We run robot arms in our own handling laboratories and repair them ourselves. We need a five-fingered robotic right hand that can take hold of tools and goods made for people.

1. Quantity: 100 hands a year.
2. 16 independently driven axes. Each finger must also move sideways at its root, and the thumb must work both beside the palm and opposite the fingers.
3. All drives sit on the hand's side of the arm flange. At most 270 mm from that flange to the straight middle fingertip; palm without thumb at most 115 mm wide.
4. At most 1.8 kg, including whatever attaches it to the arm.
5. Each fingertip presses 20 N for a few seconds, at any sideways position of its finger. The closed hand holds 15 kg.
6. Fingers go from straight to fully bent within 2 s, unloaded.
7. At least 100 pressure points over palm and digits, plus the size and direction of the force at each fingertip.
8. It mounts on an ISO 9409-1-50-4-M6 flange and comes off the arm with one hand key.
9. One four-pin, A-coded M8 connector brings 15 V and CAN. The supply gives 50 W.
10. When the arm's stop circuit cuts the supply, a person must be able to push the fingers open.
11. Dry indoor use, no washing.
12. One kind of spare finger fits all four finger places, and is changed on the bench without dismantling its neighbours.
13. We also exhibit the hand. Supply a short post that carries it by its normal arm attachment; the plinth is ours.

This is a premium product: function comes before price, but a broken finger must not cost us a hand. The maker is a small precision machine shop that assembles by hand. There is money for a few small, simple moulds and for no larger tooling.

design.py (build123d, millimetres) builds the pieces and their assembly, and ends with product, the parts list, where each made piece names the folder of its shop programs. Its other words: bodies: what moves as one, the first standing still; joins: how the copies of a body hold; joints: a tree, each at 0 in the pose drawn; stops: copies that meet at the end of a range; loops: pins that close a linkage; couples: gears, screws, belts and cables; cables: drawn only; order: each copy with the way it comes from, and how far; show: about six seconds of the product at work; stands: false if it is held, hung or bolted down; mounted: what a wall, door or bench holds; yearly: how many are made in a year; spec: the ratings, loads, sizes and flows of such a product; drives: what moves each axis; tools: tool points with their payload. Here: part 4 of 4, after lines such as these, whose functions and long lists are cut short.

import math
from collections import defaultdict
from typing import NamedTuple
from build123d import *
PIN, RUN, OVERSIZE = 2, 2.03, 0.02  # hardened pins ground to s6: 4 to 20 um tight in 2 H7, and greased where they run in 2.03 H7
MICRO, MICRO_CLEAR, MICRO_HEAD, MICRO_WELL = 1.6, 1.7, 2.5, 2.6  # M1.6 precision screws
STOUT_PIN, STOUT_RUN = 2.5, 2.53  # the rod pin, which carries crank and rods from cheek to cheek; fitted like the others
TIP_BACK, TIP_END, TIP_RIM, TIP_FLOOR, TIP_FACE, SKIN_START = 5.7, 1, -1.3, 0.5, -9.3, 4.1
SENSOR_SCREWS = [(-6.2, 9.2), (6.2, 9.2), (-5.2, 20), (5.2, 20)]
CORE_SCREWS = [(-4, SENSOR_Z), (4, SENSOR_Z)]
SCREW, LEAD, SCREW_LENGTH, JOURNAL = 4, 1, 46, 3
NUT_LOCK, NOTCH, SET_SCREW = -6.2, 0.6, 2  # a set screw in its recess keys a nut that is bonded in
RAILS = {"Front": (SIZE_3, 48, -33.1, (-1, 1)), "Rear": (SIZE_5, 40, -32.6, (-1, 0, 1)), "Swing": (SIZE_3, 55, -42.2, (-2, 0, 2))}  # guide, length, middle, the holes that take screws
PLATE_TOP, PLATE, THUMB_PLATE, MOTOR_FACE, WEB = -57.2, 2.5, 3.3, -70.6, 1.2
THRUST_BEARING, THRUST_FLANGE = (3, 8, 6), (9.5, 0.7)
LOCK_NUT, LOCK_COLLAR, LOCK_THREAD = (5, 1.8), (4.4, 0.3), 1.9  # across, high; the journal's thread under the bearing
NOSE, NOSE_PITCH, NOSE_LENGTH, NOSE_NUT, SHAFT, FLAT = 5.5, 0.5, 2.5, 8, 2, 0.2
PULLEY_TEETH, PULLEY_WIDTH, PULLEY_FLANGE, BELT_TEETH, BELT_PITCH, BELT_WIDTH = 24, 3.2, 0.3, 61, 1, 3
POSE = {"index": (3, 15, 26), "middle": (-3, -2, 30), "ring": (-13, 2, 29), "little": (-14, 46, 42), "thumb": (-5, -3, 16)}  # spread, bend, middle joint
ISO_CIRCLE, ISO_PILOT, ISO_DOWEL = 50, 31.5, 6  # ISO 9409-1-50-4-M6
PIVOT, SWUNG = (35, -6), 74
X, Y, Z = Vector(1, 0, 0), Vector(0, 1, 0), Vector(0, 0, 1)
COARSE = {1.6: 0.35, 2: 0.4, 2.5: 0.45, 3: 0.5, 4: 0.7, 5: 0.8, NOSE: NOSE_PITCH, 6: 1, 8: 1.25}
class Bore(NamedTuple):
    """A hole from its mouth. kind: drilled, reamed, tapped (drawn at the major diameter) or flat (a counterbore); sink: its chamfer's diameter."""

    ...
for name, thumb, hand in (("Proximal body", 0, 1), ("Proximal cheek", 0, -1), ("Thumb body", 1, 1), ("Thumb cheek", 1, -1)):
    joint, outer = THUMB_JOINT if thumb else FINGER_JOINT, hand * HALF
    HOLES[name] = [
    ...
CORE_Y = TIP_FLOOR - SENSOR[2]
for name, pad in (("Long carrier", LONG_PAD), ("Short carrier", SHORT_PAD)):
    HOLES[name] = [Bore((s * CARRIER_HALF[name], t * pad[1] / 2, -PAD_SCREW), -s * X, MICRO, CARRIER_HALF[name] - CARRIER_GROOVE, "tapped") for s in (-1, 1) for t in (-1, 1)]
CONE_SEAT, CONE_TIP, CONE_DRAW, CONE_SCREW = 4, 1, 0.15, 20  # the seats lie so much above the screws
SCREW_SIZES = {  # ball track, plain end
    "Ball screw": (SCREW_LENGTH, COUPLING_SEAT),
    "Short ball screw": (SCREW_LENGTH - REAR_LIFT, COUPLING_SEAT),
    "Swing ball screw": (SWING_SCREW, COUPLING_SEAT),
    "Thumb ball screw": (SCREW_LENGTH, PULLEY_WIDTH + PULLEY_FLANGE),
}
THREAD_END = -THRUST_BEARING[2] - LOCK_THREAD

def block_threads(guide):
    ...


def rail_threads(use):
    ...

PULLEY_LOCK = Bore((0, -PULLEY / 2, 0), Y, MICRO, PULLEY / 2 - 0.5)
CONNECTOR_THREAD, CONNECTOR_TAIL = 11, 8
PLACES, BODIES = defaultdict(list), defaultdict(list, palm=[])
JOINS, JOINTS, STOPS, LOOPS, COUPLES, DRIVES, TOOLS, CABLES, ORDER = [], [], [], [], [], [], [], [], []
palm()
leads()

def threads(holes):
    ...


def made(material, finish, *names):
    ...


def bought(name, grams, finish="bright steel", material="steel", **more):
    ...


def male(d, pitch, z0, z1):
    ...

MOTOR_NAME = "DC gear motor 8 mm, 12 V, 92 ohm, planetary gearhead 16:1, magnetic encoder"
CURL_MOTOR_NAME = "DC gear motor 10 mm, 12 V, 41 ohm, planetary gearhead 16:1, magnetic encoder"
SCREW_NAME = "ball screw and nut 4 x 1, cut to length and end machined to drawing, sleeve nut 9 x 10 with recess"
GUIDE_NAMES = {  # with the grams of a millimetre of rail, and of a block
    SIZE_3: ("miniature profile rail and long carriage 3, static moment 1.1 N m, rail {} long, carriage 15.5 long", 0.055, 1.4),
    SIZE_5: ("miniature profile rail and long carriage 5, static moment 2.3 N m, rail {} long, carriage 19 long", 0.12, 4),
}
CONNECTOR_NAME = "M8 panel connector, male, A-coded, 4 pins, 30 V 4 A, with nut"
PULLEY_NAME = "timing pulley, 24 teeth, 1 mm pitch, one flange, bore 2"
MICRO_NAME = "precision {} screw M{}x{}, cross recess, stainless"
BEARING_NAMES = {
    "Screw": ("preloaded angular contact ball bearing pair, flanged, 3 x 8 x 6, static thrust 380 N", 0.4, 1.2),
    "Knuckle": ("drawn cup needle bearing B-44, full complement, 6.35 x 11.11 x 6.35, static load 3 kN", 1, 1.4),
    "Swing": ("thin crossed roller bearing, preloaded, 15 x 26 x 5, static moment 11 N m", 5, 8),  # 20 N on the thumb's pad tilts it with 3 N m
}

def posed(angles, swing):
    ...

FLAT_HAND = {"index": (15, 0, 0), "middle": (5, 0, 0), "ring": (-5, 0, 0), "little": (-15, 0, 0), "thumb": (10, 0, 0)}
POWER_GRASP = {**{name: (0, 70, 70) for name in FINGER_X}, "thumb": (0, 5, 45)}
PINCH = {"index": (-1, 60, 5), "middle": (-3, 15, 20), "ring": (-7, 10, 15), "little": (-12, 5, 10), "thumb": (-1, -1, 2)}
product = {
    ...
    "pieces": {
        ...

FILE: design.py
        **made("aluminium 6061-T6", "white paint", "Arm adapter"),
        **made("acetal (POM)", "white plastic", "Stand post"),

        **made("FR4", "green", "Finger tactile board", "Palm tactile board", "Small tactile board", "Driver board", "Controller board"),
        "Motor": bought(MOTOR_NAME, 7, threads=male(NOSE, NOSE_PITCH, 0, NOSE_LENGTH)),
        "Motor shaft": bought(MOTOR_NAME, 0.15),
        "Thumb motor": bought(f"{MOTOR_NAME}, long shaft", 7, threads=male(NOSE, NOSE_PITCH, 0, NOSE_LENGTH)),
        "Thumb motor shaft": bought(f"{MOTOR_NAME}, long shaft", 0.15),
        "Curl motor": bought(CURL_MOTOR_NAME, 14, threads=male(NOSE, NOSE_PITCH, 0, NOSE_LENGTH)),
        "Curl motor shaft": bought(CURL_MOTOR_NAME, 0.15),
        "Motor nut": bought("thin nut M5.5 x 0.5, 8 across flats, 1.3 high", 0.3, threads=threads([Bore((0, 0, 0), Z, NOSE, NOSE_LENGTH - WEB)])),
        **{n: bought(SCREW_NAME, round(0.093 * length, 1), material="bearing steel", threads=male(JOURNAL, COARSE[JOURNAL], 0.8 - THRUST_BEARING[2], THREAD_END)) for n, (length, _) in SCREW_SIZES.items()},
        "Lock nut": bought("lock nut M3 x 0.5 with collar, 5 across flats, 1.8 high", 0.2, threads=threads([Bore((0, 0, 0), -Z, JOURNAL, LOCK_NUT[1])])),
        "Ball nut": bought(SCREW_NAME, 3.3, material="bearing steel"),
        **{f"{use} rail": bought(GUIDE_NAMES[g][0].format(length), round(GUIDE_NAMES[g][1] * length, 1), threads=threads(rail_threads(use))) for use, (g, length, *_) in RAILS.items()},
        **{f"{use} block": bought(GUIDE_NAMES[g][0].format(length), GUIDE_NAMES[g][2], threads=threads(block_threads(g))) for use, (g, length, *_) in RAILS.items()},
        **{f"{use} bearing {part}": bought(n, grams, material="bearing steel") for use, (n, *weights) in BEARING_NAMES.items() for part, grams in zip(("inner", "outer"), weights)},
        "Thrust washer": bought("thrust washer 6.6 x 12.4 x 0.5, graphite-filled polyamide", 0.05, "black plastic", "PA6"),
        **{f"{use} pulley": bought(PULLEY_NAME, 0.4, "aluminium", "aluminium", threads=threads([PULLEY_LOCK])) for use in ("Screw", "Motor")},
        "Belt": bought(f"timing belt, 1 mm pitch, {BELT_TEETH} teeth, 3 wide", 0.1, "black rubber", "rubber"),
        "Force sensor": bought("six-axis capacitive force sensor 35 N, 3.3 V, I2C", 3, "aluminium", "aluminium", threads=threads([*[Bore((x, TIP_FLOOR, z), -Y, MICRO, 2.2) for x, z in SENSOR_SCREWS], *[Bore((x, CORE_Y, z), Y, MICRO, 3.4) for x, z in CORE_SCREWS]])),
        "Connector": bought(CONNECTOR_NAME, 4, "nickel", "brass, nickel plated", threads=male(8, 1, 0, CONNECTOR_THREAD)),
        "Connector nut": bought(CONNECTOR_NAME, 0.8, "nickel", "brass, nickel plated", threads=[{**male(8, 1, 0, 2.5)[0], "male": False}]),
        "Spacer": bought("spacer sleeve 4 x 2.2 x 5, nylon", 0.05, "white plastic", "PA6"),
        **{f"Sunk screw M{d}x{n}": bought(MICRO_NAME.format("countersunk", d, n), round(0.0062 * n * d**2, 2), "stainless steel", "stainless steel", threads=male(d, COARSE[d], -0.3 * d, -n)) for d, n in [*((MICRO, n) for n in (4, 5, 6, 10)), (2.5, 5)]},
        **{f"Pan screw M{d}x{n}": bought(MICRO_NAME.format("pan head", d, n), round(0.008 * n * d**2, 2), "stainless steel", "stainless steel", threads=male(d, COARSE[d], 0, -n)) for d, n in ((MICRO, 2.5), (MICRO, 4), (2, 2.5), (2, 5), (2.5, 3.5))},
        "Wafer screw M3x4": bought(MICRO_NAME.format("wafer head", 3, 4) + ", head 9 x 0.8", 0.6, "stainless steel", "stainless steel", threads=male(3, COARSE[3], 0, -4)),
        **{n: {"bought": {"Cap": "ISO4762 ", "Button": "ISO7380 ", "Sunk": "ISO10642 "}[n.split()[0]] + n.split()[2], "finish": "stainless steel"} for n in PLACES if n.split()[0] in ("Cap", "Button", "Sunk") and not n.startswith(("Sunk screw M1.6", "Sunk screw M2.5"))},
        **{f"Dowel {d}x{n}": bought(f"hardened pin {d} s6 x {n}, steel, centreless ground", round(0.0062 * d**2 * n, 2), material="bearing steel") for d, n in [*((PIN, n) for n in (7, 10, 16, 22)), (STOUT_PIN, 22), (ISO_DOWEL, 10)]},
        "Set screw M1.6": {"bought": f"ISO4026 M1.6x{SET_SCREW}"},
        "Set screw M4": bought(f"set screw with cone point M4x{CONE_SCREW}, ISO 4027, stainless", 1.5, "stainless steel", "stainless steel", threads=male(4, COARSE[4], 0, 1.5 - CONE_SCREW)),
        "Washer M6": {"bought": "ISO7089 M6"},
    },
    "bodies": BODIES,
    "joins": JOINS,  # every screw and nut is also set with thread locker
    "joints": JOINTS,
    "stops": STOPS,
    "loops": LOOPS,
    "couples": COUPLES,
    "drives": DRIVES,
    "tools": TOOLS,
    "cables": CABLES,
    "order": ORDER,
    "show": [
        {"move": posed(FLAT_HAND, 5), "seconds": 1.3},
        {"move": posed(POWER_GRASP, 12), "seconds": 1.5},
        {"move": posed(FLAT_HAND, 12), "seconds": 1.4},
        {"move": posed(PINCH, 85), "seconds": 1.5},
        {"move": posed(POSE, SWUNG), "seconds": 1},
    ],
    "stands": False,
    "mounted": ["Stand post-1"],
    "spec": {"grams": 1630, "volts": 15, "watts": 50},
}
